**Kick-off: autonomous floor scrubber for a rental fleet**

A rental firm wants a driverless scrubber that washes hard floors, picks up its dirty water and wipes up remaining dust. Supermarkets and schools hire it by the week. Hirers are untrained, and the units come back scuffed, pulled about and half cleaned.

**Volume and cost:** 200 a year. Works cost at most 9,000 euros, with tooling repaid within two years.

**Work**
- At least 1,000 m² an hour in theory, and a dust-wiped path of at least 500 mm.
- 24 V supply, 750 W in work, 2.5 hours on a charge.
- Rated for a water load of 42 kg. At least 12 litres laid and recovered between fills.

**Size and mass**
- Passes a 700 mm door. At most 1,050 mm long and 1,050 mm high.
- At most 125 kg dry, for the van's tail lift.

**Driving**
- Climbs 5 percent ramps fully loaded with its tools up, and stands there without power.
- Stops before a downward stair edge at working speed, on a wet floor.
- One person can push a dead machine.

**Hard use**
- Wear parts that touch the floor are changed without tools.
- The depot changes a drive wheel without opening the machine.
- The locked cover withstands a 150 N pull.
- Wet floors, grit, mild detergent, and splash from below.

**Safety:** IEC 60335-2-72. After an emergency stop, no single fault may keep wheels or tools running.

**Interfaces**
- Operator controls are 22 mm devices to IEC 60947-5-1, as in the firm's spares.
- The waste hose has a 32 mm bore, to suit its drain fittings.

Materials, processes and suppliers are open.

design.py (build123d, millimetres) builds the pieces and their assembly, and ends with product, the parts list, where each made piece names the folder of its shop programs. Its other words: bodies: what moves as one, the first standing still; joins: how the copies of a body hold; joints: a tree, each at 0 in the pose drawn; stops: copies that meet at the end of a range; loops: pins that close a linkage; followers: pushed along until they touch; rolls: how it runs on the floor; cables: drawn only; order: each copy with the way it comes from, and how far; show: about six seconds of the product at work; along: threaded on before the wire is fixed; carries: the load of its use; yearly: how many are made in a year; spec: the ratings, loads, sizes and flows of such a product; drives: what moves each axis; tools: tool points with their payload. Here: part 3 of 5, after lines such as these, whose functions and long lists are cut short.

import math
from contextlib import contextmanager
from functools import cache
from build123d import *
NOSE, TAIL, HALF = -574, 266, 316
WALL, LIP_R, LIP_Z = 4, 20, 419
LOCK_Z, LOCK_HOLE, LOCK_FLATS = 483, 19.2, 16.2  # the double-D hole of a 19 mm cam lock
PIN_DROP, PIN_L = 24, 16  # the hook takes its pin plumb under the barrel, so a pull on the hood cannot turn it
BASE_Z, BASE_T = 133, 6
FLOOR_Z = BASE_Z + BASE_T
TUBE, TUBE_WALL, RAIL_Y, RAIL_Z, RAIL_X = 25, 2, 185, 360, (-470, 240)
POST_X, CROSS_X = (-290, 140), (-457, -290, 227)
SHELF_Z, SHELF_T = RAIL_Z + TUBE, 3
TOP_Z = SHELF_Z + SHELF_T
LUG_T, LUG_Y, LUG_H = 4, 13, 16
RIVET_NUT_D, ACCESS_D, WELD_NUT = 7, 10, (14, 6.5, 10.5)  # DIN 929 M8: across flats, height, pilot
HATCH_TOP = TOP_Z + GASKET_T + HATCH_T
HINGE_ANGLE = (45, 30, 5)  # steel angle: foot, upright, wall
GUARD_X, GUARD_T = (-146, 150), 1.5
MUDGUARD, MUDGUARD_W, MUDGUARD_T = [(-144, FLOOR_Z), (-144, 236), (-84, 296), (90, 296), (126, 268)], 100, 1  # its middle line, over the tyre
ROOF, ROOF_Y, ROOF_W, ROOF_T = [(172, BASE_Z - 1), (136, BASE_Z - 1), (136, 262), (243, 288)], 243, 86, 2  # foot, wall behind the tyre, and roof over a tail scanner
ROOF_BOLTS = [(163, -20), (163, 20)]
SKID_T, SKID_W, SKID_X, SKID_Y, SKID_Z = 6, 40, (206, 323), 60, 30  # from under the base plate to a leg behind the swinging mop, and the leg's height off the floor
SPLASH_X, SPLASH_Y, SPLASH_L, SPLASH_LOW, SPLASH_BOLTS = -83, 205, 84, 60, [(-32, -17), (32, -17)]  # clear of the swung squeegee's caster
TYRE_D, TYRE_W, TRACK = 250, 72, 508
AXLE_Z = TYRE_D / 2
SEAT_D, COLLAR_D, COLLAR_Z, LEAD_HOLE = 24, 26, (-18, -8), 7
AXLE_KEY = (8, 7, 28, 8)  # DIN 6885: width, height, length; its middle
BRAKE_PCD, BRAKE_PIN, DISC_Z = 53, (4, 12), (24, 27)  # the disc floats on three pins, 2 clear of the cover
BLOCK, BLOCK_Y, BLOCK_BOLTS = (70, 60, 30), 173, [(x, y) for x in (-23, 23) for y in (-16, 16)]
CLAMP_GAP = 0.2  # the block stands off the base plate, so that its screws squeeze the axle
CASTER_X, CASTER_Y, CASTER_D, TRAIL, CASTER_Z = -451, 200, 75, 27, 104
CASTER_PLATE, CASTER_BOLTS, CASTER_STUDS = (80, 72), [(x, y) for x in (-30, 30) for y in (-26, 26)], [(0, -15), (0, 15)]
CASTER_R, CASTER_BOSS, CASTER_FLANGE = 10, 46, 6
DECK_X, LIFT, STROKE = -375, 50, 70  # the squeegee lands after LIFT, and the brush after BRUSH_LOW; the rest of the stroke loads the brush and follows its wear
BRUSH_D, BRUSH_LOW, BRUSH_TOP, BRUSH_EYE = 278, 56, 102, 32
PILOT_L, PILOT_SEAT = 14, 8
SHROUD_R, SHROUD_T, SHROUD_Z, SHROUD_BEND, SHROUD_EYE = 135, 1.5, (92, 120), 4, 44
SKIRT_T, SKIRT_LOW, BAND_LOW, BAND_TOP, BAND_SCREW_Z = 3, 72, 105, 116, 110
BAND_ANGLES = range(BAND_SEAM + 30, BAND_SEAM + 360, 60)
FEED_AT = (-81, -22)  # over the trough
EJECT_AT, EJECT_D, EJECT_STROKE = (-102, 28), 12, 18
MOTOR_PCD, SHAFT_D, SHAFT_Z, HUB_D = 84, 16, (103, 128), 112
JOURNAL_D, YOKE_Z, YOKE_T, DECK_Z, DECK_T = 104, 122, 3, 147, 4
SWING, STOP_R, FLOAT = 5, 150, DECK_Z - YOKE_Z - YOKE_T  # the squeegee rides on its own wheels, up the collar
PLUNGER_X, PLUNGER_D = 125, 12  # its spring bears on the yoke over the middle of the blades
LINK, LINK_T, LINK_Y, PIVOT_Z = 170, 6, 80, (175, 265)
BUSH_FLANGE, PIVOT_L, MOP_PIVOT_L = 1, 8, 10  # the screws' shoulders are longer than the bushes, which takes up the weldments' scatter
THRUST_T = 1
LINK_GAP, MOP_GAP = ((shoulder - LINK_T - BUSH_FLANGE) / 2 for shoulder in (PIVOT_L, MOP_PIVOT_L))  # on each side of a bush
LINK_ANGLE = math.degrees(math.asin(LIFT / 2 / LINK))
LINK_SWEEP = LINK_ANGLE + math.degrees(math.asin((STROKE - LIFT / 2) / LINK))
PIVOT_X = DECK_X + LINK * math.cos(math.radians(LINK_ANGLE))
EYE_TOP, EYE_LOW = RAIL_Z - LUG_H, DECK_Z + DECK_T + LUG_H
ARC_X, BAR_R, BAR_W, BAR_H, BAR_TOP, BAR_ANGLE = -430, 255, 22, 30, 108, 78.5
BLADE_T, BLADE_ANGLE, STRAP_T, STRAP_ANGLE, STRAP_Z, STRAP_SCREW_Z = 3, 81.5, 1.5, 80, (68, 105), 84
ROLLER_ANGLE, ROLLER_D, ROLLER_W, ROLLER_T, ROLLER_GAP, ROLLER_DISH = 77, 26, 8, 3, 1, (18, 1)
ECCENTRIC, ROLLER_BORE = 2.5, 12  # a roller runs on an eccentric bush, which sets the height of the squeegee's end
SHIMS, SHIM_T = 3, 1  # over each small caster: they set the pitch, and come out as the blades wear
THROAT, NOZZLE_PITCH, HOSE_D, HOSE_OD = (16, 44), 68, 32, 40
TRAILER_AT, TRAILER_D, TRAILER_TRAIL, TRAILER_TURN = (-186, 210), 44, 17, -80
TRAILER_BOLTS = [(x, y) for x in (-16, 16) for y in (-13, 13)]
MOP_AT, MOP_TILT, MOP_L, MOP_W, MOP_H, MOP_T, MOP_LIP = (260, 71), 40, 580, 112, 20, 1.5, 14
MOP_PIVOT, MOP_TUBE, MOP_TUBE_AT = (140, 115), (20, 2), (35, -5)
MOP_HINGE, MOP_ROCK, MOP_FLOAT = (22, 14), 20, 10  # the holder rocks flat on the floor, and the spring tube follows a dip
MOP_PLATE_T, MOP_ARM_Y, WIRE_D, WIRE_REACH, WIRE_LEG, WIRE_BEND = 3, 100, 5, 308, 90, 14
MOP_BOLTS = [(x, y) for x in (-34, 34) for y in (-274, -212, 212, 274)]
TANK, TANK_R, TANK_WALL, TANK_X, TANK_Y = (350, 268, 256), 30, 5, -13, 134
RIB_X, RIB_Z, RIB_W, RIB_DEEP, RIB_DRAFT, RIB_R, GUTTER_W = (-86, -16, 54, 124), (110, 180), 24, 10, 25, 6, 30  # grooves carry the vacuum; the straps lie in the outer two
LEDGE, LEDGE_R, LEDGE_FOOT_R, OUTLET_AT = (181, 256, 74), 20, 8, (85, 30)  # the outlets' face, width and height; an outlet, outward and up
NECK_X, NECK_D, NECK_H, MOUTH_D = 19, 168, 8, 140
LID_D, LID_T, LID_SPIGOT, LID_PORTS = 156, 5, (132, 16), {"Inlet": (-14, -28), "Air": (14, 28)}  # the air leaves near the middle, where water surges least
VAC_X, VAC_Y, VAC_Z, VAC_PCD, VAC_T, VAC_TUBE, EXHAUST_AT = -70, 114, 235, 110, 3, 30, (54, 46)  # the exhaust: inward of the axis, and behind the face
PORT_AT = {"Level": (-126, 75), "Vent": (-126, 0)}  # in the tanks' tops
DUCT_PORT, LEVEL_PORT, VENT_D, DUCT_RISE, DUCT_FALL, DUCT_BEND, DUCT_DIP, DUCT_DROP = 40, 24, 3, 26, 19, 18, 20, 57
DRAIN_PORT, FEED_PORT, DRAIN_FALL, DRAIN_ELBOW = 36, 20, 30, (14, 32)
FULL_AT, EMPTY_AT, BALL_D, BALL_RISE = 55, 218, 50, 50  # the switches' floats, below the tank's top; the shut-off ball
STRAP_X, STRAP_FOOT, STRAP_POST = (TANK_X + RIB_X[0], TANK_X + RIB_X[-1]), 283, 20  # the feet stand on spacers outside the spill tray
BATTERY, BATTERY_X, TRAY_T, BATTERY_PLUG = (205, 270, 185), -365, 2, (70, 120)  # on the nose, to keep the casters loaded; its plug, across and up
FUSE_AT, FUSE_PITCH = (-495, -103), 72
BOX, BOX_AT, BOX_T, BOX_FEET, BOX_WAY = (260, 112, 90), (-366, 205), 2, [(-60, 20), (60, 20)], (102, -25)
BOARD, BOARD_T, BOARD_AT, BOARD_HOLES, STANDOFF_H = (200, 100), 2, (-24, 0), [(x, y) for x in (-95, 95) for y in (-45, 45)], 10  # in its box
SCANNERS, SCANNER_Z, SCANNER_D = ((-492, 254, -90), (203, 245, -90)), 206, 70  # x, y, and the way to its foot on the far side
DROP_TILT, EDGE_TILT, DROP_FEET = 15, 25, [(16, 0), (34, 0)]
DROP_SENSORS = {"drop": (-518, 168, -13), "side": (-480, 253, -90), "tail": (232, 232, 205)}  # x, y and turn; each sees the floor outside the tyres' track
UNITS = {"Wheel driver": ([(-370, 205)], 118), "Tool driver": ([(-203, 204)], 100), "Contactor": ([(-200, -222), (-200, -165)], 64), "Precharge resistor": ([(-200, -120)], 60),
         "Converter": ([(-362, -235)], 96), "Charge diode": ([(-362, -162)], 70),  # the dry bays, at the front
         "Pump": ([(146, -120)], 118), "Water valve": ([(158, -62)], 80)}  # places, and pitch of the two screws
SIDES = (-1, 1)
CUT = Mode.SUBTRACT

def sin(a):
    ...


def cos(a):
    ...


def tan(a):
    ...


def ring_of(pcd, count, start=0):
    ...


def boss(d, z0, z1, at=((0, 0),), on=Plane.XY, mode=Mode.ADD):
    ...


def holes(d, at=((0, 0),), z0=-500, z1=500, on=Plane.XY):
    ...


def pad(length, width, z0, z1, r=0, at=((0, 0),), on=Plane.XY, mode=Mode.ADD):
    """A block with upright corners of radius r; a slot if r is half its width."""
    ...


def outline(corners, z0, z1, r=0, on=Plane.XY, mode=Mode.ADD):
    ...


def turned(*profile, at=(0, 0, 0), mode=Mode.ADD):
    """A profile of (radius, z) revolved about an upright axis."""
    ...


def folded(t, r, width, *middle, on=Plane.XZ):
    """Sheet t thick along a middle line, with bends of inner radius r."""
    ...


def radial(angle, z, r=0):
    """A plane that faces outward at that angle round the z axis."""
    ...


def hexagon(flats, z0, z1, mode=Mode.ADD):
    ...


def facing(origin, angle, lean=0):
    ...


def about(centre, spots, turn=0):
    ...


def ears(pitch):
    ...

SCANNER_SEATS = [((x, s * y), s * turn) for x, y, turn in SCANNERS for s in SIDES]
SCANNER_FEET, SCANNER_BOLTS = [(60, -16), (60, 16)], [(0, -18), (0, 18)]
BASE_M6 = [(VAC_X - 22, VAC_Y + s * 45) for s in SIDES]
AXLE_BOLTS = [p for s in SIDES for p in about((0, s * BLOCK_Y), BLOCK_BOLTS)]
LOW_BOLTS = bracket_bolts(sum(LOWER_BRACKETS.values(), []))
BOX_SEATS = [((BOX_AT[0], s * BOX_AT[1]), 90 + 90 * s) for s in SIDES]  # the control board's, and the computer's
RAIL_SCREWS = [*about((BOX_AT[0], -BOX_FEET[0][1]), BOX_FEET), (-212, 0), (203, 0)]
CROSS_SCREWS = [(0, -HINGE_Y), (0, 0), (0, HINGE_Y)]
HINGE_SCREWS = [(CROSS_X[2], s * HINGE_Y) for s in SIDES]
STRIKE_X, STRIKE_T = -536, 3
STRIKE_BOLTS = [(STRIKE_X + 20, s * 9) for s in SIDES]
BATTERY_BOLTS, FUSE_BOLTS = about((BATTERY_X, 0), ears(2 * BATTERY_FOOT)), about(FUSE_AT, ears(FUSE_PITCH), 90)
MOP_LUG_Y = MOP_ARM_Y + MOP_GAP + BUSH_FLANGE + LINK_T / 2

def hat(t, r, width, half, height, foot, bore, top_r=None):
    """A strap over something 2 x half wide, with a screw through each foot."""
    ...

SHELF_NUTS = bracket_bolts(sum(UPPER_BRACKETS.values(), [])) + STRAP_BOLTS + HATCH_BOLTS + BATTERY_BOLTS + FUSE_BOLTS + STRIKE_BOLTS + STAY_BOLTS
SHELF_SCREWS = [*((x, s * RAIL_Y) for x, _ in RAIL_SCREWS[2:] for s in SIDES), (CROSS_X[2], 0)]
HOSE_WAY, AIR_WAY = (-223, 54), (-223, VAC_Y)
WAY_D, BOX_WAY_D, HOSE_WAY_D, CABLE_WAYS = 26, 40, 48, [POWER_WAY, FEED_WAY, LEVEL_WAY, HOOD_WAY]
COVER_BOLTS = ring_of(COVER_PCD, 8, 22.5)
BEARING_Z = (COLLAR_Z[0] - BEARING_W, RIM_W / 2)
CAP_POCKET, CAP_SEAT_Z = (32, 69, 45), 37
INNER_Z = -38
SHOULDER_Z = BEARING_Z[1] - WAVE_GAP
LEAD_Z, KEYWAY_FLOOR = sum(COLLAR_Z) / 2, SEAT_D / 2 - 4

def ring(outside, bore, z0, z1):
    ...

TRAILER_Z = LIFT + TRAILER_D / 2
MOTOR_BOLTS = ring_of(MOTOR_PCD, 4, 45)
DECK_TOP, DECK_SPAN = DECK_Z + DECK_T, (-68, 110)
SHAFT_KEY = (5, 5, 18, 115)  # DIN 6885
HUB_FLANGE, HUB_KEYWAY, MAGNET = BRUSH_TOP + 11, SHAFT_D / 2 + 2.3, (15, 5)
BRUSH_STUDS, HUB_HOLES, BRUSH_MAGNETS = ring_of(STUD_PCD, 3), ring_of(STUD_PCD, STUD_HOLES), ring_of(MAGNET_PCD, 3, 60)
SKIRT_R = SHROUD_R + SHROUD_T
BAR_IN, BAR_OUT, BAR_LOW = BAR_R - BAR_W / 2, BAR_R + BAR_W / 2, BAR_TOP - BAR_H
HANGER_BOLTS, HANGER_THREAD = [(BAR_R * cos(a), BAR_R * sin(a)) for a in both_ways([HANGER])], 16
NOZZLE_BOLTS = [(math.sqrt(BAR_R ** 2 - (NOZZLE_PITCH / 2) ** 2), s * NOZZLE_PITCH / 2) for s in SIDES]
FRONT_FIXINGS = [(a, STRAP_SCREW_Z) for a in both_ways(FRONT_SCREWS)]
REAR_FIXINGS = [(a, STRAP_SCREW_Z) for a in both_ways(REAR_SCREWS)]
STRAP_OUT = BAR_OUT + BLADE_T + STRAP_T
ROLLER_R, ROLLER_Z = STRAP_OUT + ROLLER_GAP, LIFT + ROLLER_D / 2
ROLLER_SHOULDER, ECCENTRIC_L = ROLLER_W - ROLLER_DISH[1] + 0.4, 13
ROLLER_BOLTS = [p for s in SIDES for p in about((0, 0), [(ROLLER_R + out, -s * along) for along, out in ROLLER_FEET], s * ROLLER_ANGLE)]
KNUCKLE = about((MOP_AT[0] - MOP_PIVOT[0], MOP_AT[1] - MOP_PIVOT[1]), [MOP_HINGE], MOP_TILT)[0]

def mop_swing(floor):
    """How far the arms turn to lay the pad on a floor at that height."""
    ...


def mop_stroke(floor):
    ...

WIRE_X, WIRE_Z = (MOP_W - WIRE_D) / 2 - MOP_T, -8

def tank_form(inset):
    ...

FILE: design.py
def tank_ports(recovery):
    """Face and size of each drilled port."""
    top = {"Level": LEVEL_PORT, **({} if recovery else {"Vent": VENT_D})}
    outlet = facing((LEDGE[0], SIDES[recovery] * OUTLET_AT[0], OUTLET_AT[1]), 0)
    return {"Outlet": (outlet, DRAIN_PORT if recovery else FEED_PORT), **{name: (Plane((*PORT_AT[name], TANK[2])), d) for name, d in top.items()}}


def tank(recovery):
    with BuildPart() as p:
        add(tank_form(0))
        add(tank_form(TANK_WALL), mode=CUT)
        holes(MOUTH_D, [(NECK_X, 0)], TANK[2] / 2)
        for face, d in tank_ports(recovery).values():
            holes(d, z0=-TANK_WALL - 2, z1=5, on=face)
    return p.part


def make_clean_tank():
    return tank(False)


def make_recovery_tank():
    return tank(True)


def make_tank_cap():
    r = MOUTH_D / 2
    with BuildPart() as p:
        turned((0, 0), (r - 4, 0), (r - 4, -14), (r - 1, -14), (r + 2.3, -TANK_WALL - 2), (r + 1.5, -TANK_WALL), (r + 1.5, 0), (r + 8, 0), (r + 8, 6), (r + 4, 9), (0, 9))
        pad(80, 12, 9, 22, 6)
    return p.part


LID_OUT = [(LID_SPIGOT[0] / 2 - 1.5, -LID_T - LID_SPIGOT[1]), (LID_SPIGOT[0] / 2, -LID_T - LID_SPIGOT[1] + 4), (LID_SPIGOT[0] / 2, -LID_T), (LID_D / 2, -LID_T)]
LID_TOP, LID_BORE = [(LID_D / 2 - 1, 0), (LID_D / 2, -1)], LID_SPIGOT[0] - 7


def make_tank_lid():
    """It carries both ducts: with their hoses pulled off, it lifts the basket and the float cage straight out."""
    with BuildPart() as p:
        turned((0, 0), *LID_TOP, *LID_OUT[::-1], (0, LID_OUT[0][1]))
        holes(LID_BORE, z1=-LID_T)
        holes(DUCT_PORT, list(LID_PORTS.values()))
    return p.part


def make_outlet_tail():
    with BuildPart() as p:
        turned((6, -TANK_WALL), (FEED_PORT / 2, -TANK_WALL), (FEED_PORT / 2, 0), (16, 0), (16, 4), (8, 4), (8, 30), (6, 30))
    return p.part


def pipe(*way):
    """32 outside and 28 inside, from a point on the z axis through the points of way."""
    for d, mode in ((HOSE_D, Mode.ADD), (HOSE_D - 4, CUT)):
        with BuildLine(Plane.XZ) as path:
            FilletPolyline(*way, radius=DUCT_BEND)
        with BuildSketch(Plane.XY.offset(way[0][1])) as s:
            Circle(d / 2)
        sweep(s.sketch, path=path.wire(), mode=mode)


def make_drain_tail():
    out, run = DRAIN_ELBOW
    with BuildPart() as p:
        turned((0, -TANK_WALL), (DRAIN_PORT / 2, -TANK_WALL), (DRAIN_PORT / 2, 0), (22, 0), (22, 4), (0, 4))
        pipe((0, -TANK_WALL), (0, out), (-run * sin(DRAIN_FALL), out + run * cos(DRAIN_FALL)))
    return p.part


TANK_TOP = HATCH_TOP + TANK[2]
LID_Z = TANK_TOP + NECK_H + 4 + LID_T  # on the mouth's seal
INLET_RUN, AIR_RUN = (Vector(way) - Vector(TANK_X + NECK_X, TANK_Y) - Vector(LID_PORTS[port]) for way, port in ((HOSE_WAY, "Inlet"), (AIR_WAY, "Air")))


def gooseneck(reach):
    """Rises out of a port in the lid, runs over the tank's front edge and turns down to a hose."""
    with BuildPart() as p:
        boss(DUCT_PORT, 4, 6)
        pipe((0, -DUCT_DIP), (0, DUCT_RISE), (-reach, DUCT_RISE - DUCT_FALL), (-reach, -DUCT_DROP))
    return p.part


def make_inlet_bend():
    return gooseneck(INLET_RUN.length)


def make_air_duct():
    return gooseneck(AIR_RUN.length)


def level_switch(depth):
    r = LEVEL_PORT / 2
    with BuildPart() as p:
        turned((0, 14), (8, 14), (8, 4), (16, 4), (16, 0), (r + 0.9, 0), (r + 0.9, -TANK_WALL), (r + 1.5, -TANK_WALL - 1), (r - 0.5, -11), (0, -11))
        boss(8, -depth - 18, -11)
        boss(22, -depth - 12, 12 - depth)
    return p.part


BALL_SHUT = -DUCT_DIP - 2 - math.sqrt((BALL_D / 2) ** 2 - (HOSE_D / 2 - 2) ** 2)


def cage(depth, angles):
    """Pushed on a duct's end, with a solid floor and open windows."""
    r, top = BALL_D / 2 + 2, -DUCT_DIP - 2
    with BuildPart() as p:
        turned((0, -depth - 2), (r + 2, -depth - 2), (r + 2, top + 2), (HOSE_D / 2 + 2, top + 2), (HOSE_D / 2 + 2, top + 12), (HOSE_D / 2 - 0.3, top + 12),
               (HOSE_D / 2 - 0.3, top + 2), (HOSE_D / 2 - 2, top + 2), (HOSE_D / 2 - 2, top), (r, top), (r, -depth), (0, -depth))
        for a in angles:
            pad(11, depth + top - 6, r - 5, r + 5, on=radial(a, (top - depth) / 2), mode=CUT)
    return p.part


def make_air_filter():
    """The ball floats up in it and shuts the air way before water or foam gets there. It is the last resort: when the full switch trips,
    the ball is still 22 under its seat, and 20 l/s drop 20 Pa in the windows above it, against the 95 Pa that lift it."""
    return cage(BALL_RISE + BALL_D / 2 - BALL_SHUT, range(0, 360, 30))


def make_float_ball():
    with BuildPart() as p:
        with Locations((0, 0, BALL_SHUT - BALL_RISE)):
            Sphere(BALL_D / 2)
    return p.part


def make_debris_basket():
    """Breaks the jet, and lets it out only on the side away from the air port."""
    return cage(130, range(150, 331, 30))


def make_vacuum_bracket():
    h, t = VAC_Z - FLOOR_Z, VAC_T
    with BuildPart() as p:
        folded(t, t, 120, (-34, t / 2), (-t / 2, t / 2), (-t / 2, h + 66))
        outline([(-60, -1), (60, -1), (60, h), (20, h + 66), (-20, h + 66), (-60, h)], -60, 10, on=Plane.YZ, mode=Mode.INTERSECT)
        holes(HOSE_OD + 6, [(0, h)], on=Plane.YZ)
        holes(5.5, about((0, h), ring_of(VAC_PCD, 3, 90)), on=Plane.YZ)
        holes(6.6, about((-VAC_X, -VAC_Y), BASE_M6))
    return p.part


def make_vacuum_motor():
    eye, exhaust = HOSE_D / 2 - 2, [(-EXHAUST_AT[0], EXHAUST_AT[1])]
    with BuildPart() as p:
        turned((eye, -VAC_TUBE), (HOSE_D / 2, -VAC_TUBE), (HOSE_D / 2, 0), (64, 0), (70, 6), (70, 64), (62, 72), (44, 72), (44, 148), (38, 155), (0, 155), (0, 40), (eye, 40))
        boss(HOSE_D, 0, 70, exhaust, Plane.XZ)
        holes(HOSE_D - 4, exhaust, 30, 71, Plane.XZ)
        holes(5, ring_of(VAC_PCD, 3, 90), 0, 11)
        holes(9, ring_of(50, 8), 148)
    return p.part


STRAP_H = TANK_TOP - RIB_DEEP - TOP_Z - STRAP_POST


def make_tank_strap():
    return hat(1, 1.5, RIB_W - 2.6, TANK_Y + TANK[1] / 2 - RIB_DEEP, STRAP_H, STRAP_FOOT, 5.5, TANK_R - RIB_DEEP)


def foot_plate(name, width):
    pitch = UNITS[name][1]
    pad(pitch + 12, width, 0, 3, 3)
    holes(4.5, ears(pitch))


def make_pump():
    with BuildPart() as p:
        foot_plate("Pump", 60)
        pad(40, 62, 3, 62, 8, [(-30, 0)])
        boss(50, -10, 52, [(0, 28)], Plane.YZ)
        boss(14, 62, 76, [(-30, -18), (-30, 18)])
        holes(8, [(-30, -18), (-30, 18)], 50)
    return p.part


STRAINER_AT, STRAINER_LOW = 58, 30  # its bowl, out from the tank; its hose tail, below the outlet


def make_strainer():
    """On the clean tank's outlet, with cock and bowl on top."""
    bowl, up = [(0, -STRAINER_AT)], Plane((0, 0, 0), x_dir=(1, 0, 0), z_dir=(0, 1, 0))
    with BuildPart() as p:
        boss(24, 14, STRAINER_AT)
        boss(32, -12, 44, bowl, up)
        boss(14, -STRAINER_LOW, -12, bowl, up)
        boss(8, 10, 18, [(0, -34)], up)
        pad(30, 7, 18, 24, 3, [(-6, -34)], up)
        holes(16, z1=30)
        holes(10, z1=STRAINER_AT)
        holes(10, bowl, -STRAINER_LOW, 30, up)
    return p.part


def make_water_valve():
    with BuildPart() as p:
        foot_plate("Water valve", 30)
        pad(30, 28, 3, 30, 4)
        boss(30, 30, 66)
        boss(10, -30, 30, [(0, 22)], Plane.YZ)
        holes(5, [(0, 22)], on=Plane.YZ)
    return p.part


# ---------------------------------------------------------------- supply, control and scanners
PLUG_FACE, PLUG_BODY = facing((-BATTERY[0] / 2, *BATTERY_PLUG), 180), (46, 20)


def make_battery():
    """No pole is bare: its only terminals lie in the socket, behind its own fuse."""
    with BuildPart() as p:
        pad(*BATTERY[:2], 0, BATTERY[2], 8)
        chamfer(p.faces().sort_by(Axis.Z)[-1].edges(), 6)
        pad(*PLUG_BODY, -16, 0, 2, on=PLUG_FACE, mode=CUT)
    return p.part


def make_battery_plug():
    with BuildPart() as p:
        pad(PLUG_BODY[0], PLUG_BODY[1] + 0.06, -16, 34, 2)  # its contact springs grip in the socket
        pad(PLUG_BODY[0] + 14, 8, 34, 42, 4)
    return p.part


def finned(length, width, height):
    pad(length, width, 3, height, 3)
    pad(length, 4, height - 8, height, at=[(0, y) for y in range(-int(width / 16) * 8 + 8, int(width / 2) - 4, 8)], mode=CUT)


def make_wheel_driver():
    with BuildPart() as p:
        foot_plate("Wheel driver", 88)
        finned(104, 88, 36)
        pad(90, 10, 8, 22, at=[(0, -48)])
    return p.part


def make_tool_driver():
    with BuildPart() as p:
        foot_plate("Tool driver", 70)
        finned(86, 70, 40)
        pad(70, 10, 8, 22, at=[(0, -39)])
    return p.part


def make_contactor():
    with BuildPart() as p:
        foot_plate("Contactor", 36)
        boss(50, 3, 56)
        pad(44, 18, 56, 68, 4)  # the cover of its studs
    return p.part


def potted(name, width, height):
    with BuildPart() as p:
        foot_plate(name, width)
        pad(UNITS[name][1] - 14, width, 3, height, 3)
    return p.part


FUSE_H = 40


def make_fuse_block():
    with BuildPart() as p:
        pad(FUSE_PITCH + 12, 44, 0, 3, 3)
        holes(5.5, ears(FUSE_PITCH))
        pad(FUSE_PITCH - 14, 44, 3, FUSE_H, 4)
    return p.part


def make_scanner():
    r = SCANNER_D / 2
    with BuildPart() as p:
        turned((0, 0), (r - 2, 0), (r, 2), (r, 10), (r - 3, 11), (r - 2, 12), (r - 2, 29), (r - 5, 32), (0, 32))
        pad(26, 10, r - 5, r, 5, on=radial(135, 20), mode=CUT)
        holes(3, SCANNER_BOLTS, 0, 8)
    return p.part


def drop_sensor(tilt):
    """It looks toward -x, tilt below the level."""
    with BuildPart() as p:
        pad(50, 22, 0, 3, 3, [(16, 0)])
        outline([(-9, 3), (9, 3), (9, 22), (-9 - 19 * tan(tilt), 22)], -11, 11, on=Plane.XZ)
        holes(12, z0=-1, z1=5, on=facing((-9 - 10 * tan(tilt), 0, 13), 180, -tilt))
        holes(4.5, DROP_FEET, 0, 3)
    return p.part


def make_scanner_bracket():
    h = SCANNER_Z - FLOOR_Z
    with BuildPart() as p:
        folded(2, 2, 52, (-20, h - 1), (44, h - 1), (44, 1), (69, 1))
        holes(3.4, SCANNER_BOLTS)
        holes(4.5, SCANNER_FEET)
    return p.part


STANDOFFS = about(BOARD_AT, BOARD_HOLES)
LID_SCREWS = ears(BOX[0] - 24)


def make_box():
    x, t, h = (BOX[0] - BOX_T) / 2, BOX_T / 2, BOX[2] - BOX_T / 2
    with BuildPart() as p:
        folded(BOX_T, 2, BOX[1], (21 - x, h), (-x, h), (-x, t), (x, t), (x, h), (x - 21, h))
        pad(2 * BOX[0], 80, BOX[2] - 8, BOX[2] + 1, at=[(0, s * 65) for s in SIDES], mode=CUT)  # room for a key over the standoffs
        holes(5.5, BOX_FEET, -1, 5)
        holes(4.2, STANDOFFS, -1, 5)
        holes(BOX_WAY_D, [BOX_WAY], -1, 5)
        holes(5.4, LID_SCREWS, 50)
    return p.part


def make_box_lid():
    y = (BOX[1] + BOX_T) / 2 + 1
    with BuildPart() as p:
        folded(BOX_T, 2, BOX[0], (-y, 2 - BOX[2]), (-y, BOX_T / 2), (y, BOX_T / 2), (y, 2 - BOX[2]), on=Plane.YZ)
        holes(4.5, LID_SCREWS)
        pad(6, 44, -200, 200, 3, [(x, -42) for x in range(-80, 81, 20)], Plane.XZ, CUT)
    return p.part


def make_control_board():
    with BuildPart() as p:
        pad(*BOARD, 0, BOARD_T, 3)
        holes(3.2, BOARD_HOLES)
    return p.part


def make_computer():
    with BuildPart() as p:
        pad(*BOARD, 0, 2, 3)
        pad(170, BOARD[1], 2, 3)
        finned(170, BOARD[1], 52)
        holes(3.4, BOARD_HOLES)
    return p.part


# ---------------------------------------------------------------- standard parts
def screw(kind, d, length):
    head, high = {"ISO4762": {4: (7, 4), 5: (8.5, 5), 6: (10, 6), 8: (13, 8)}, "ISO7380": {3: (5.7, 1.65), 4: (7.6, 2.2), 5: (9.5, 2.75), 6: (10.5, 3.3), 8: (14, 4.4)}}[kind][d]
    crown = [(head / 2, high - d / 10), (head / 2 - d / 10, high)] if kind == "ISO4762" else [(head / 2, high * 0.15), (head * 0.42, high * 0.55), (head * 0.22, high)]
    with BuildPart() as p:
        turned((0, -length), (d * 0.4, -length), (d / 2, d / 10 - length), (d / 2, 0), (head / 2, 0), *crown, (0, high))
        hexagon(d * (0.75 if kind == "ISO4762" else 0.6), high * 0.4, high, CUT)
    return p.part


def shoulder_screw(d, shoulder, thread, length):
    with BuildPart() as p:
        boss(13, 0, 5.5)
        boss(d - 0.03, -shoulder, 0)
        boss(thread, -shoulder - length, -shoulder)
        hexagon(d / 2, d * 0.2, d, CUT)
    return p.part


def lock_nut(d):
    flats, steel, high = {4: (7, 3.2, 5), 5: (8, 4.7, 6.2), 6: (10, 5.2, 7), 8: (13, 6.8, 9.2)}[d]
    with BuildPart() as p:
        hexagon(flats, 0, steel)
        boss(flats * 0.9, steel, high)
        holes(d)
    return p.part


def clinch_nut(d):
    bore, shank, body = d / 2, d / 2 + 0.7, {4: 7.9, 5: 8.7}[d] / 2
    with BuildPart() as p:
        turned((bore, -0.9), (shank, -0.9), (shank, 0), (body, 0), (body, 2), (bore, 2))
    return p.part


def make_thrust_washer():
    return ring(14, 8.05, 0, THRUST_T)


def make_weld_nut():
    flats, height, pilot = WELD_NUT
    with BuildPart() as p:
        hexagon(flats, 0, height)
        boss(pilot - 0.1, -0.9, 0)
        holes(8)
    return p.part


def make_rivet_nut():  # flush head; the bulge that setting raises behind the wall is left out
    with BuildPart() as p:
        boss(RIVET_NUT_D + 0.04, -12, 0)
        holes(5)
        holes(5.4, z0=-5)
    return p.part


def make_magnet():
    with BuildPart() as p:
        boss(MAGNET[0], 0, MAGNET[1])
    return p.part


# ---------------------------------------------------------------- where each copy sits, in the order of assembly
PLACES, BODIES, JOINS, STEPS = {}, {"frame": []}, [], [[]]
JOINTS, STOPS, LOOPS, DRIVES, FASTENERS = [], [], [], [], {}
UP, DOWN, X_WAY, Y_WAY = (0, 0, 1), (0, 0, -1), (1, 0, 0), (0, 1, 0)
FLIP = Rot(180, 0, 0)


def xyz(v):
    return [round(c, 4) + 0.0 for c in Vector(v)]


def z_of(at):
    return Plane(at).z_dir


def copies(piece, spots, body="frame"):
    spots = [s.location if isinstance(s, Plane) else s for s in (spots if isinstance(spots, list) else [spots])]
    known = PLACES.setdefault(piece, [])
    names = [f"{piece}-{len(known) + k + 1}" for k in range(len(spots))]
    known += spots
    BODIES.setdefault(body, []).extend(names)
    return names

def place_of(name):
    piece, _, number = name.rpartition("-")
    return PLACES[piece][int(number) - 1]


def step(names, way, travel):
    STEPS[-1].append({"put": names, "from": xyz(way), "travel": travel} if STEPS[-1] else {"put": names})


def by_path(*moves):
    """The last step takes these moves, counted from its place outward."""
    STEPS[-1][-1] = {"put": STEPS[-1][-1]["put"], "path": list(moves)}


def put(piece, spots, body="frame", way=None, travel=60, onto=None, by=None):
    """New copies and their step. They come along their own z unless a way is given (-1: against their z), and are joined to onto."""
    names, ways = copies(piece, spots, body), {}
    for name in names:
        ways.setdefault(tuple(xyz(way if isinstance(way, (tuple, Vector)) else z_of(place_of(name)) * (way or 1))), []).append(name)
    for direction, some in ways.items():
        step(some, direction, travel)
    join(names, onto, by)
    return names


def join(names, onto, by):
    JOINS.extend([name, other, by] for name in names for other in onto or [])


@contextmanager
def aside(name, way, travel):
    """What is put inside is built on the bench, and goes on as one."""
    STEPS.append([])
    yield
    steps = STEPS.pop()
    STEPS[-1].append({"group": name, "steps": steps})
    step(["@" + name], way, travel)


def on(at, spots, z=0):
    at = at.location if isinstance(at, Plane) else at
    return [at * Pos(x, y, z) for x, y in spots]


def screws(kind, d, length, spots, body="frame", travel=0):
    """Stainless; in a tapped hole it is set in medium threadlocker."""
    name = f"{dict(ISO4762='Cap screw', ISO7380='Button screw')[kind]} M{d}x{length}"
    FASTENERS[name] = f"{kind} M{d}x{length}"
    return put(name, spots, body, travel=travel or length + 6)


def nuts(d, spots, body="frame", way=None, travel=12):
    FASTENERS[f"Lock nut M{d}"] = f"ISO10511 M{d}"
    return put(f"Lock nut M{d}", spots, body, way, travel)


def bolts(kind, d, length, grip, spots, body):
    screws(kind, d, length, spots, body)
    nuts(d, [at * Pos(Z=-grip) * FLIP for at in spots], body)


def caster_bolts(d, length, grip, at, spots, top, body):
    """The nuts slide in from the side, between plate and fork."""
    for x, y in spots:
        nuts(d, at * Pos(x, y, top - grip) * FLIP, body, Vector(x, y).normalized(), 7 * d)
    screws("ISO7380", d, length, on(at, spots, top), body)


def pivot(piece, grip, at, body):
    """A shoulder screw and its nut."""
    put(piece, at, body, travel=grip + 14)
    nuts(6, at * Pos(Z=-grip) * FLIP, body)


def sideways(x, y, z, side):
    return Plane((x, y, z), x_dir=(1, 0, 0), z_dir=(0, side, 0)).location


def hub_of(side):
    """Both axles lie with their -y side up."""
    return sideways(0, side * TRACK / 2, AXLE_Z, side) * Rot(Z=90 - 90 * side)


def hinge(name, parent, at, axis, moves=None, **more):
    JOINTS.append({"name": name, "type": "hinge", "on": parent, "moves": moves or name, "at": xyz(at), "axis": xyz(axis), **more})


def hand(side):
    return "left" if side < 0 else "right"


ORIGIN = Pos()
LEVEL = lambda z: Pos(Z=z)
UPRIGHT = Rot(90, 0, 0)  # a flat lug, stood up along the machine
HANGING = Rot(-90, 0, 0)

# The frame is MIG welded, then coated
base = put("Base plate", ORIGIN)
put("Weld nut", on(ORIGIN, AXLE_BOLTS, FLOOR_Z), travel=15, onto=base, by="weld")  # projection welded
for s in SIDES:
    put("Mop lug", Pos(MOP_PIVOT[0], s * MOP_LUG_Y, MOP_PIVOT[1]) * HANGING, way=DOWN, onto=base, by="weld")
    put("Tail skid", Pos(0, s * SKID_Y), way=DOWN, onto=base, by="weld")
put("Lift tower", ORIGIN, way=UP, travel=200, onto=base, by="weld")
posts = {s: put("Post", [Pos(x, s * RAIL_Y, FLOOR_Z) * Rot(0, -90, 0) for x in POST_X], way=UP, travel=240, onto=base, by="weld") for s in SIDES}
rails = [put("Side rail", Pos(0, s * RAIL_Y, RAIL_Z + TUBE / 2), onto=posts[s], by="weld")[0] for s in SIDES]
rivet_nuts = [([rail], about((0, s * RAIL_Y), RAIL_SCREWS)) for rail, s in zip(rails, SIDES)]
for x in CROSS_X:
    cross = put("Tail rail" if x > 0 else "Cross rail", Pos(x, 0, RAIL_Z + TUBE / 2) * Rot(Z=90), onto=rails, by="weld")
    for s in SIDES * (x != CROSS_X[0]):
        put("Actuator lug", Pos(x, s * LUG_Y, EYE_TOP) * Rot(Z=0) * HANGING, way=(0, s, 0), travel=30, onto=cross, by="weld")
rivet_nuts.append((cross, about((CROSS_X[2], 0), CROSS_SCREWS)))

for s in SIDES:
    guard = put("Wheel guard", sideways(sum(GUARD_X) / 2, s * (RAIL_Y + TUBE / 2), (FLOOR_Z + SHELF_Z - 8) / 2, s), travel=100, onto=base + [rails[s > 0]], by="weld")
    put("Mudguard", Pos(0, s * (RAIL_Y + TUBE / 2 + GUARD_T + MUDGUARD_W / 2)), way=(0, s, 0), travel=120, onto=guard, by="weld")
for tube, spots in rivet_nuts:
    put("Rivet nut", on(ORIGIN, spots, SHELF_Z), travel=16, onto=tube, by="crimp")

for s in SIDES:
    side, wheel, hub = hand(s), f"{hand(s)} wheel", hub_of(s)
    out = z_of(hub)
    with aside(f"{side} hub motor", DOWN, 160):
        axle = put("Axle", hub)
        put("Axle key", hub * Plane.ZX.location * Pos(AXLE_KEY[3], 0, KEYWAY_FLOOR), travel=15, onto=axle, by="press")
        with aside(f"{side} stator", out, 70):
            carrier = put("Stator carrier", hub * Pos(Z=COLLAR_Z[1]))
            core, coil = copies("Stator core", hub), copies("Stator coil", hub)
            step(core + coil, out, 50)
            join(core, carrier, "press")
            put("Hall board", hub, way=-1, travel=15, onto=core, by="glue")
        join(carrier, axle, "press")
        brake, disc = copies("Brake body", hub), copies("Brake disc", hub, wheel)
        join(brake, axle, "glue")  # keyed, with retaining compound
        step(brake + disc, out, 40)
        with aside(f"{side} rim", -out, 160):
            inner = put("Inner cover", hub, wheel)
            seat = hub * Pos(Z=BEARING_Z[0])
            races = copies("Bearing inner ring", seat), copies("Bearing outer ring", seat, wheel)
            step(sum(races, []), out, 20)
            join(races[1], inner, "press")
            put("Shaft seal", hub * Pos(Z=INNER_Z), wheel, -1, 15, inner, "press")
            put("Encoder ring", hub, wheel, travel=15, onto=inner, by="glue")
            rim = put("Rim", hub, wheel, travel=30)
            magnets = put("Magnet ring", hub, wheel, onto=rim, by="glue")
            screws("ISO7380", 5, 16, on(hub * FLIP, COVER_BOLTS, -INNER_Z), wheel)
            tyre_band = copies("Tyre band", hub, wheel)
            step(tyre_band + copies("Tyre", hub, wheel), out, 80)
            join(tyre_band, rim, "press")
        put("Wave washer", hub * Pos(Z=SHOULDER_Z), travel=20)
        with aside(f"{side} cover", out, 30):  # with the brake lifted by its cable, the cover is turned until its pins drop in, and is home by hand before a screw goes in
            cover = put("Outer cover", hub, wheel)
            seat = hub * Pos(Z=BEARING_Z[1])
            races = copies("Bearing inner ring", seat), copies("Bearing outer ring", seat, wheel)
            step(sum(races, []), -out, 25)
            join(races[1], cover, "press")
            put("Brake pin", on(hub, ring_of(BRAKE_PCD, 3), DISC_Z[0]), wheel, -1, 12, cover, "press")
        screws("ISO4762", 5, 16, on(hub, COVER_BOLTS, CAP_SEAT_Z), wheel)  # both covers are bedded in sealant
        put("Lead bung", hub, way=-1, travel=14, onto=axle, by="press")
    put("Axle block", Pos(0, s * BLOCK_Y, BASE_Z - CLAMP_GAP), way=DOWN)
    screws("ISO4762", 8, 45, [at * FLIP for at in on(Pos(0, s * BLOCK_Y), BLOCK_BOLTS, BASE_Z - CLAMP_GAP - BLOCK[2])])
    splash = Pos(SPLASH_X, s * SPLASH_Y, BASE_Z) * Rot(Z=90 - 90 * s)
    put("Splash plate", splash, way=DOWN, travel=140)
    screws("ISO7380", 4, 8, [at * FLIP for at in on(splash, SPLASH_BOLTS, -2)])
    hinge(wheel, "frame", hub.position, (0, -1, 0))
    DRIVES.append({"joint": wheel, "by": core + magnets, "rated": 8, "peak": 22, "speed": 550, "brake": True})

    swivel, at = f"{side} caster", Pos(CASTER_X, s * CASTER_Y)
    with aside(swivel, DOWN, 120):
        step(copies("Caster plate", at) + copies("Caster fork", at, swivel), UP, 0)
        hinge(swivel, "frame", at.position + (0, 0, 90), UP)
        for k in SIDES:
            roller, centre = f"{swivel} wheel {(k + 3) // 2}", at * sideways(-TRAIL, k * 10.4, CASTER_D / 2, 1)
            step(copies("Caster hub", centre, roller) + copies("Caster tread", centre, roller), (-0.7071, 0, -0.7071), 90)
            hinge(roller, swivel, centre.position, (0, -1, 0))
        bolts("ISO7380", 8, 60, 50, [at * sideways(-TRAIL, -25, CASTER_D / 2, -1)], swivel)
        put("Caster block", at * LEVEL(CASTER_Z))
        caster_bolts(6, 20, CASTER_FLANGE + 4, at, CASTER_BOLTS, CASTER_Z + CASTER_FLANGE, "frame")
    screws("ISO4762", 8, 25, on(at, CASTER_STUDS, FLOOR_Z))


def actuator(tool, x, travel):
    """The slide is the travel of the rod's eye, screw and spring tube as one; the brake is the self-locking screw"""
    case, rod = copies("Actuator case", Pos(x, 0, EYE_TOP), f"{tool} actuator"), copies("Actuator rod", Pos(x, 0, EYE_TOP), f"{tool} rod")
    hinge(f"{tool} actuator", "frame", (x, 0, EYE_TOP), Y_WAY, range=[-4.5, 1])
    JOINTS.append({"name": f"{tool} lift", "type": "slide", "on": f"{tool} actuator", "moves": f"{tool} rod", "at": [x, 0, EYE_TOP - 140], "axis": list(DOWN), "range": [0, travel]})
    LOOPS.append({"between": [f"{tool} rod", tool], "at": [x, 0, EYE_LOW], "axis": list(Y_WAY)})
    DRIVES.append({"joint": f"{tool} lift", "by": case + rod, "rated": 500, "peak": 750, "speed": 10, "brake": True})
    return case + rod


def clevis(x, z, body):
    pivot("Clevis screw", 2 * LUG_Y + LUG_T, sideways(x, LUG_Y + LUG_T / 2, z, 1), body)


DECK, ARC = Pos(DECK_X, 0), Pos(ARC_X, 0)
with aside("deck", DOWN, 360):
    carrier = put("Deck plate", DECK, "deck")
    for s in SIDES:
        put("Deck cheek", Pos(DECK_X, s * (LINK_Y - DECK_T / 2)) * UPRIGHT, "deck", UP, onto=carrier, by="weld")
        put("Actuator lug", Pos(CROSS_X[1], s * LUG_Y, EYE_LOW) * UPRIGHT, "deck", UP, onto=carrier, by="weld")
    motor, shaft = copies("Brush gearmotor", DECK, "deck"), copies("Brush shaft", DECK, "brush")
    step(motor + shaft, UP, 220)
    step(actuator("deck", CROSS_X[1], STROKE), UP, 60)
    clevis(CROSS_X[1], EYE_LOW, "deck")
    with aside("squeegee", DOWN, 60):
        bar = put("Squeegee bar", ARC, "squeegee")
        put("Front blade", ARC, "squeegee", DOWN, 70)
        put("Front strap", ARC, "squeegee", UP, 40)
        put("Thumb screw", [ARC * radial(a, z, BAR_IN - BLADE_T - STRAP_T - 0.1).location * FLIP for a, z in FRONT_FIXINGS], "squeegee", travel=18)
        put("Rear blade", ARC, "squeegee", DOWN, 70)
        put("Rear strap", ARC, "squeegee", UP, 50)
        put("Thumb screw", [ARC * radial(a, z, STRAP_OUT).location for a, z in REAR_FIXINGS], "squeegee", travel=18)
        for s, bracket in zip(SIDES, ("Roller bracket", "Right roller bracket")):
            face, roller = ARC * radial(s * ROLLER_ANGLE, 0, ROLLER_R).location, f"{hand(s)} roller"
            put(bracket, face, "squeegee", UP, 60)
            put("Short thumb screw", face * Pos(0, STRAP_SCREW_Z, 6 - ROLLER_GAP), "squeegee", travel=12)
            seat = face * Pos(0, ROLLER_Z, ROLLER_T) * Rot(Z=90 - 90 * s)
            put("Roller", seat * Pos(ECCENTRIC, 0, 0.2), roller, travel=20)
            put("Eccentric", seat, "squeegee", travel=20)
            put("Long thumb screw", seat * LEVEL(ECCENTRIC_L), "squeegee", travel=22)
            hinge(roller, "squeegee", (seat * Pos(ECCENTRIC, 0, 4)).position, z_of(face))
        screws("ISO4762", 4, 12, on(ARC, ROLLER_BOLTS, BAR_TOP + ROLLER_T), "squeegee")
        put("Nozzle", ARC * Pos(BAR_R, 0, BAR_TOP), "squeegee")
        screws("ISO4762", 4, 12, on(ARC, NOZZLE_BOLTS, BAR_TOP + 4), "squeegee")
        yoke = put("Yoke", DECK, "squeegee")
        put("Star knob", on(ARC, HANGER_BOLTS, BAR_TOP + YOKE_T), "squeegee", travel=22)
        for s in SIDES:
            trailer, at = f"{hand(s)} squeegee caster", Pos(TRAILER_AT[0], s * TRAILER_AT[1])
            fork = at * Rot(Z=TRAILER_TURN)
            centre = fork * sideways(TRAILER_TRAIL, 0, TRAILER_Z, 1)
            for k in range(SHIMS):
                put("Caster shim", at * LEVEL(YOKE_Z - (k + 1) * SHIM_T), "squeegee", DOWN, 80)
            step(copies("Small caster plate", at, "squeegee") + copies("Small caster fork", fork, trailer) + copies("Small caster wheel", centre, trailer + " wheel"), DOWN, 80)
            put("Thumb screw", on(at, TRAILER_BOLTS, YOKE_Z + YOKE_T), "squeegee", travel=18)
            hinge(trailer, "squeegee", at.position + (0, 0, 105), UP)
            hinge(trailer + " wheel", trailer, centre.position, z_of(centre))
    collar = put("Collar", DECK, "deck", DOWN, 95)
    put("Spacer", on(DECK, MOTOR_BOLTS, SHROUD_Z[1]), "deck", DOWN, 95)
    hanger = put("Hanger screw", DECK * Pos(STOP_R, 0, YOKE_Z) * FLIP, "deck", travel=90)
    nuts(6, DECK * Pos(STOP_R, 0, DECK_TOP), "deck")
    plunger = DECK * Pos(PLUNGER_X, 0, DECK_TOP)
    step(copies("Plunger body", plunger, "deck") + copies("Plunger pin", plunger, "plunger"), UP, 40)
    with aside("shroud", DOWN, 90):
        put("Shroud", DECK, "deck")
        put("Skirt", DECK, "deck", DOWN)
        put("Skirt band", DECK, "deck", UP, 30)
        bolts("ISO7380", 4, 12, SHROUD_T + SKIRT_T + 1.04, [DECK * radial(a, BAND_SCREW_Z, SKIRT_R + SKIRT_T + 1).location for a in BAND_ANGLES], "deck")
        put("Feed nipple", DECK * Pos(*FEED_AT, SHROUD_Z[1]), "deck", travel=20)
        nuts(8, DECK * Pos(*FEED_AT, SHROUD_Z[1] - SHROUD_T) * FLIP, "deck", travel=40)
        ejector = DECK * Pos(*EJECT_AT, SHROUD_Z[1])
        step(copies("Ejector body", ejector, "deck") + copies("Ejector rod", ejector, "ejector"), UP, 25)
        put("Ejector nut", ejector * LEVEL(-SHROUD_T) * FLIP, "deck", travel=20)
    screws("ISO7380", 6, 45, [at * FLIP for at in on(DECK, MOTOR_BOLTS, SHROUD_Z[1] - SHROUD_T)], "deck")
    put("Shaft key", DECK * Plane.ZX.location * Pos(SHAFT_KEY[3], 0, SHAFT_D / 2 - 3), "brush", travel=8, onto=shaft, by="press")
    with aside("brush hub", DOWN, 80):
        brush_hub = put("Brush hub", DECK, "brush")
        put("Magnet", on(DECK, BRUSH_MAGNETS, BRUSH_TOP), "brush", DOWN, 15, brush_hub, "glue")
    put("Brush pilot", DECK, "brush", DOWN)
    screws("ISO7380", 6, 20, [DECK * LEVEL(BRUSH_TOP - PILOT_SEAT) * FLIP], "brush")
    step(copies("Brush plate", DECK, "brush disc") + copies("Brush", DECK, "brush disc"), DOWN, 80)  # the magnets hold it up
clevis(CROSS_X[1], EYE_TOP, "frame")
hinge("brush", "deck", (DECK_X, 0, DECK_TOP + 20), UP)  # it turns clockwise from above, which tightens the hub's screw
JOINTS.append({"name": "ejector", "type": "slide", "on": "deck", "moves": "ejector", "at": xyz(ejector.position), "axis": list(DOWN), "range": [0, EJECT_STROKE],
               "after": {"brush release": EJECT_STROKE}, "holds_by": ["Ejector rod-1", "Ejector body-1"]})  # its return spring is inside
JOINTS.append({"name": "brush release", "type": "slide", "on": "brush", "moves": "brush disc", "at": [DECK_X, 0, BRUSH_TOP], "axis": list(DOWN), "range": [0, EJECT_STROKE],
               "comes_out": True, "holds_by": ["Magnet-1", "Brush plate-1"]})
JOINTS.append({"name": "squeegee", "type": "turn-slide", "on": "deck", "moves": "squeegee", "at": [DECK_X, 0, YOKE_Z + 1], "axis": list(UP),
               "range": {"slide": [0, FLOAT], "turn": [-SWING, SWING]}, "after": {"deck lift": 40}, "holds_by": "load"})  # only the floor lifts it, so only with the deck down
JOINTS.append({"name": "plunger", "type": "slide", "on": "deck", "moves": "plunger", "at": xyz(plunger.position), "axis": list(UP), "range": [0, FLOAT]})  # its spring is inside
STOPS += [{"joint": "squeegee.turn", "at": s * SWING, "between": yoke + hanger} for s in SIDES]
STOPS += [{"joint": "squeegee.slide", "at": 0, "between": yoke + collar}, {"joint": "squeegee.slide", "at": FLOAT, "between": yoke + carrier}]
DRIVES.append({"joint": "brush", "by": motor + shaft, "rated": 10, "peak": 25, "speed": 1200})

for s in SIDES:
    for z, level in zip(PIVOT_Z, ("lower", "upper")):
        link, ends = f"{level} {hand(s)} link", [(PIVOT_X, z), (DECK_X, z + LIFT / 2)]
        with aside(link, (0, s, 0), 40):
            bar = put("Lift link", sideways(PIVOT_X, s * (LINK_Y + LINK_GAP + BUSH_FLANGE), z, s) * Rot(Z=180 + s * LINK_ANGLE), link)
            put("Bush", [sideways(x, s * (LINK_Y + LINK_GAP), h, s) for x, h in ends], link, -1, 15, bar, "press")
        for (x, h), holder in zip(ends, ("frame", "deck")):
            put("Pivot screw", sideways(x, s * (LINK_Y + PIVOT_L), h, s), holder, travel=24)
            nuts(6, sideways(x, s * (LINK_Y - DECK_T), h, -s), holder)
        hinge(link, "frame", (PIVOT_X, s * (LINK_Y + 3), z), (0, -1, 0), range=[0, round(LINK_SWEEP + 0.1, 1)])
        if link == "lower left link":
            hinge("deck", link, (DECK_X, s * (LINK_Y + 3), ends[1][1]), Y_WAY, range=[0, round(LINK_SWEEP + 0.1, 1)])
        else:
            LOOPS.append({"between": [link, "deck"], "at": [DECK_X, s * (LINK_Y + 3), ends[1][1]], "axis": list(Y_WAY)})

MOP, SOLE = Pos(MOP_PIVOT[0], 0, MOP_PIVOT[1]), Pos(MOP_AT[0], 0, MOP_AT[1]) * Rot(0, -MOP_TILT, 0)
MOP_KNUCKLE, MOP_STROKE = (MOP_PIVOT[0] + KNUCKLE[0], MOP_PIVOT[1] + KNUCKLE[1]), mop_stroke(-MOP_FLOAT)


def mop_bush(x, z, side, lug, body):
    put("Bush", sideways(x, side * (MOP_ARM_Y + MOP_GAP), z, side), body, -1, 15, lug, "press")


def mop_pins(x, z, way):
    for side in SIDES:
        if side < 0:  # two washers make this the locating pivot, with 0.5 each way; the other one floats
            put("Thrust washer", sideways(x, side * MOP_ARM_Y, z, side), "mop", way, 40)
            put("Thrust washer", sideways(x, side * (MOP_ARM_Y + MOP_PIVOT_L - THRUST_T), z, side), "mop", travel=10)
        put("Mop screw", sideways(x, side * (MOP_ARM_Y + MOP_PIVOT_L), z, side), "mop", travel=26)
        nuts(6, sideways(x, side * (MOP_ARM_Y - LUG_T), z, -side), "mop")


for s, lug in zip(SIDES, ("Mop lug-1", "Mop lug-2")):
    mop_bush(*MOP_PIVOT, s, [lug], "frame")
with aside("mop", DOWN, 100):
    tube = put("Mop tube", MOP * Pos(MOP_TUBE_AT[0], 0, MOP_TUBE_AT[1] - 0.1) * Rot(Z=90), "mop")  # lies in the bottom of its holes
    for piece, y in (("Mop lever", LUG_Y), ("Mop arm", MOP_ARM_Y - LUG_T / 2)):  # TIG welds
        for s in SIDES:
            put(piece, MOP * Pos(Y=s * y) * UPRIGHT, "mop", (0, s, 0), MOP_ARM_Y, tube, "weld")
    for s in SIDES:
        put("Tube plug", sideways(MOP_PIVOT[0] + MOP_TUBE_AT[0], s * MOP_ARM_Y, MOP_PIVOT[1] + MOP_TUBE_AT[1] - 0.1, s), "mop", travel=15, onto=tube, by="press")
    with aside("mop sole", -z_of(SOLE), 40):
        plate = put("Mop plate", SOLE, "mop holder")
        for s in SIDES:
            lug = put("Mop ear", SOLE * Pos(MOP_HINGE[0], s * MOP_LUG_Y, MOP_HINGE[1]) * UPRIGHT, "mop holder", z_of(SOLE), onto=plate, by="weld")
            mop_bush(*MOP_KNUCKLE, s, lug, "mop holder")
        with aside("mop channel", -z_of(SOLE), 30):
            holder = put("Mop holder", SOLE, "mop holder")
            put("Mop loop", [SOLE * Rot(Z=90 - 90 * s) * Pos(0, WIRE_REACH, WIRE_Z) for s in SIDES], "mop holder", -1, 30, holder, "weld")
        bolts("ISO7380", 4, 10, MOP_T + MOP_PLATE_T, on(SOLE, MOP_BOLTS, MOP_PLATE_T), "mop holder")
        put("Mop pad", SOLE, "mop holder", -1, 30, holder, "glue")  # on self-adhesive hook tape, from which it peels for washing
    mop_pins(*MOP_KNUCKLE, z_of(SOLE))
mop_pins(*MOP_PIVOT, DOWN)
hinge("mop", "frame", MOP.position, Y_WAY, range=[0, round(mop_swing(-MOP_FLOAT), 1)])
hinge("mop holder", "mop", (MOP_KNUCKLE[0], 0, MOP_KNUCKLE[1]), Y_WAY, range=[0, MOP_ROCK], holds_by="load")  # the floor lays it flat
STOPS += [{"joint": "mop holder", "at": at, "between": plate + ["Mop arm-1"]} for at in (0, MOP_ROCK)]

step(actuator("mop", CROSS_X[2], MOP_STROKE), X_WAY, 45)
clevis(CROSS_X[2], EYE_TOP, "frame")
clevis(CROSS_X[2], EYE_LOW, "mop")

for name, (places, pitch) in UNITS.items():
    put(name, on(ORIGIN, places, FLOOR_Z), travel=100)
    screws("ISO4762", 4, 8, [p for at in places for p in on(Pos(*at), ears(pitch), FLOOR_Z + 3)], travel=130)
with aside("vacuum motor", UP, 300):  # low in the frame, where its cooling air comes and goes under the skirt
    put("Vacuum bracket", Pos(VAC_X, VAC_Y, FLOOR_Z))
    VAC_FACE = facing((VAC_X, VAC_Y, VAC_Z), 0)
    put("Vacuum motor", VAC_FACE, travel=40)
    screws("ISO7380", 5, 12, on(VAC_FACE.offset(-VAC_T).location * Rot(0, 180, 0), ring_of(VAC_PCD, 3, 90)))
by_path([0, 0, 10], [0, -25, 0], [0, 0, 300])
screws("ISO7380", 6, 8, on(ORIGIN, BASE_M6, FLOOR_Z + VAC_T))
for name, (x, y, turn) in DROP_SENSORS.items():
    for s in SIDES:
        at = Pos(x, s * y, FLOOR_Z) * Rot(Z=s * turn)
        put("Drop sensor" if name == "drop" else "Edge sensor", at)
        screws("ISO4762", 4, 8, on(at, DROP_FEET, 3))
for k, ((x, y), turn) in enumerate(SCANNER_SEATS):
    at = Pos(x, y, FLOOR_Z) * Rot(Z=turn)
    with aside(f"scanner {k + 1}", UP, 80):
        put("Scanner bracket", at)
        put("Scanner", Pos(x, y, SCANNER_Z) * Rot(Z=turn))
        screws("ISO7380", 3, 8, [p * FLIP for p in on(at, SCANNER_BOLTS, SCANNER_Z - FLOOR_Z - 2)])
    screws("ISO7380", 4, 8, on(at, SCANNER_FEET, 2))
for s in SIDES:
    put("Scanner roof", Pos(0, s * ROOF_Y), way=(0, s, 0), travel=110)
    screws("ISO7380", 4, 8, [at * FLIP for at in on(Pos(0, s * ROOF_Y), ROOF_BOLTS, BASE_Z - ROOF_T)])

with aside("shelf", UP, 40):
    shelf = put("Shelf", ORIGIN)
    put("Battery tray", Pos(BATTERY_X, 0, TOP_Z), onto=shelf, by="weld")
    put("Clinch nut", [at * FLIP for at in on(ORIGIN, SHELF_NUTS, SHELF_Z)], travel=10, onto=shelf, by="press")
put("Shelf grommet", on(ORIGIN, CABLE_WAYS, TOP_Z), travel=15, onto=shelf, by="snap")
put("Hose grommet", on(ORIGIN, [HOSE_WAY, AIR_WAY], TOP_Z), travel=15, onto=shelf, by="snap")
screws("ISO7380", 5, 16, on(ORIGIN, SHELF_SCREWS, TOP_Z))
put("Hinge bracket", [Pos(TAIL - WALL, y, TOP_Z) * Rot(Z=90) for _, y in HINGE_SCREWS], travel=20)
screws("ISO7380", 5, 20, on(ORIGIN, HINGE_SCREWS, TOP_Z + HINGE_ANGLE[2]))
BOXES = [Pos(*at, TOP_Z) * Rot(Z=turn) for at, turn in BOX_SEATS]
for at, name, t in zip(BOXES, ("Control board", "Computer"), (BOARD_T, 2)):
    with aside(f"{name.lower()} box", UP, 100):
        box = put("Box", at)
        put("Standoff", on(at, STANDOFFS), way=DOWN, travel=15, onto=box, by="press")
        put("Small clinch nut", [p * FLIP for p in on(at, LID_SCREWS, BOX[2] - BOX_T)], travel=10, onto=box, by="press")
    screws("ISO7380", 5, 16, on(at, BOX_FEET, BOX_T))
    along = Plane(at).x_dir
    put("Box grommet", on(at, [BOX_WAY], BOX_T), onto=shelf, by="snap")
    by_path([0, 0, 12], xyz(along * -40), [0, 0, 100])
    put(name, on(at, [BOARD_AT], STANDOFF_H))
    by_path([0, 0, 4], xyz(along * -BOARD_AT[0]), [0, 0, 90])
    screws("ISO7380", 3, 8, on(at, STANDOFFS, STANDOFF_H + t))
    put("Box lid", at * LEVEL(BOX[2]), travel=100)
    screws("ISO7380", 4, 8, on(at, LID_SCREWS, BOX[2] + BOX_T))
put("Fuse block", Pos(*FUSE_AT, TOP_Z) * Rot(Z=90))
screws("ISO7380", 5, 10, on(ORIGIN, FUSE_BOLTS, TOP_Z + 3))
with aside("strike", UP, 40):
    put("Strike", Pos(STRIKE_X, 0, TOP_Z))
    pivot("Strike pin", PIN_L + STRIKE_T, facing((STRIKE_X - STRIKE_T / 2 - PIN_L, 0, LOCK_Z - PIN_DROP), 180).location, "frame")
screws("ISO7380", 5, 10, on(ORIGIN, STRIKE_BOLTS, TOP_Z + STRIKE_T))


def panel_part(name, face, body="frame"):
    part = put(name, face, body, travel=60)
    put("Panel nut", face.offset(-WALL).location * FLIP, body, travel=50)
    return part


for x, y in LOW_BOLTS:
    put("Shell spacer", Pos(x, y, FLOOR_Z), way=(0, math.copysign(1, y), 0), travel=30)
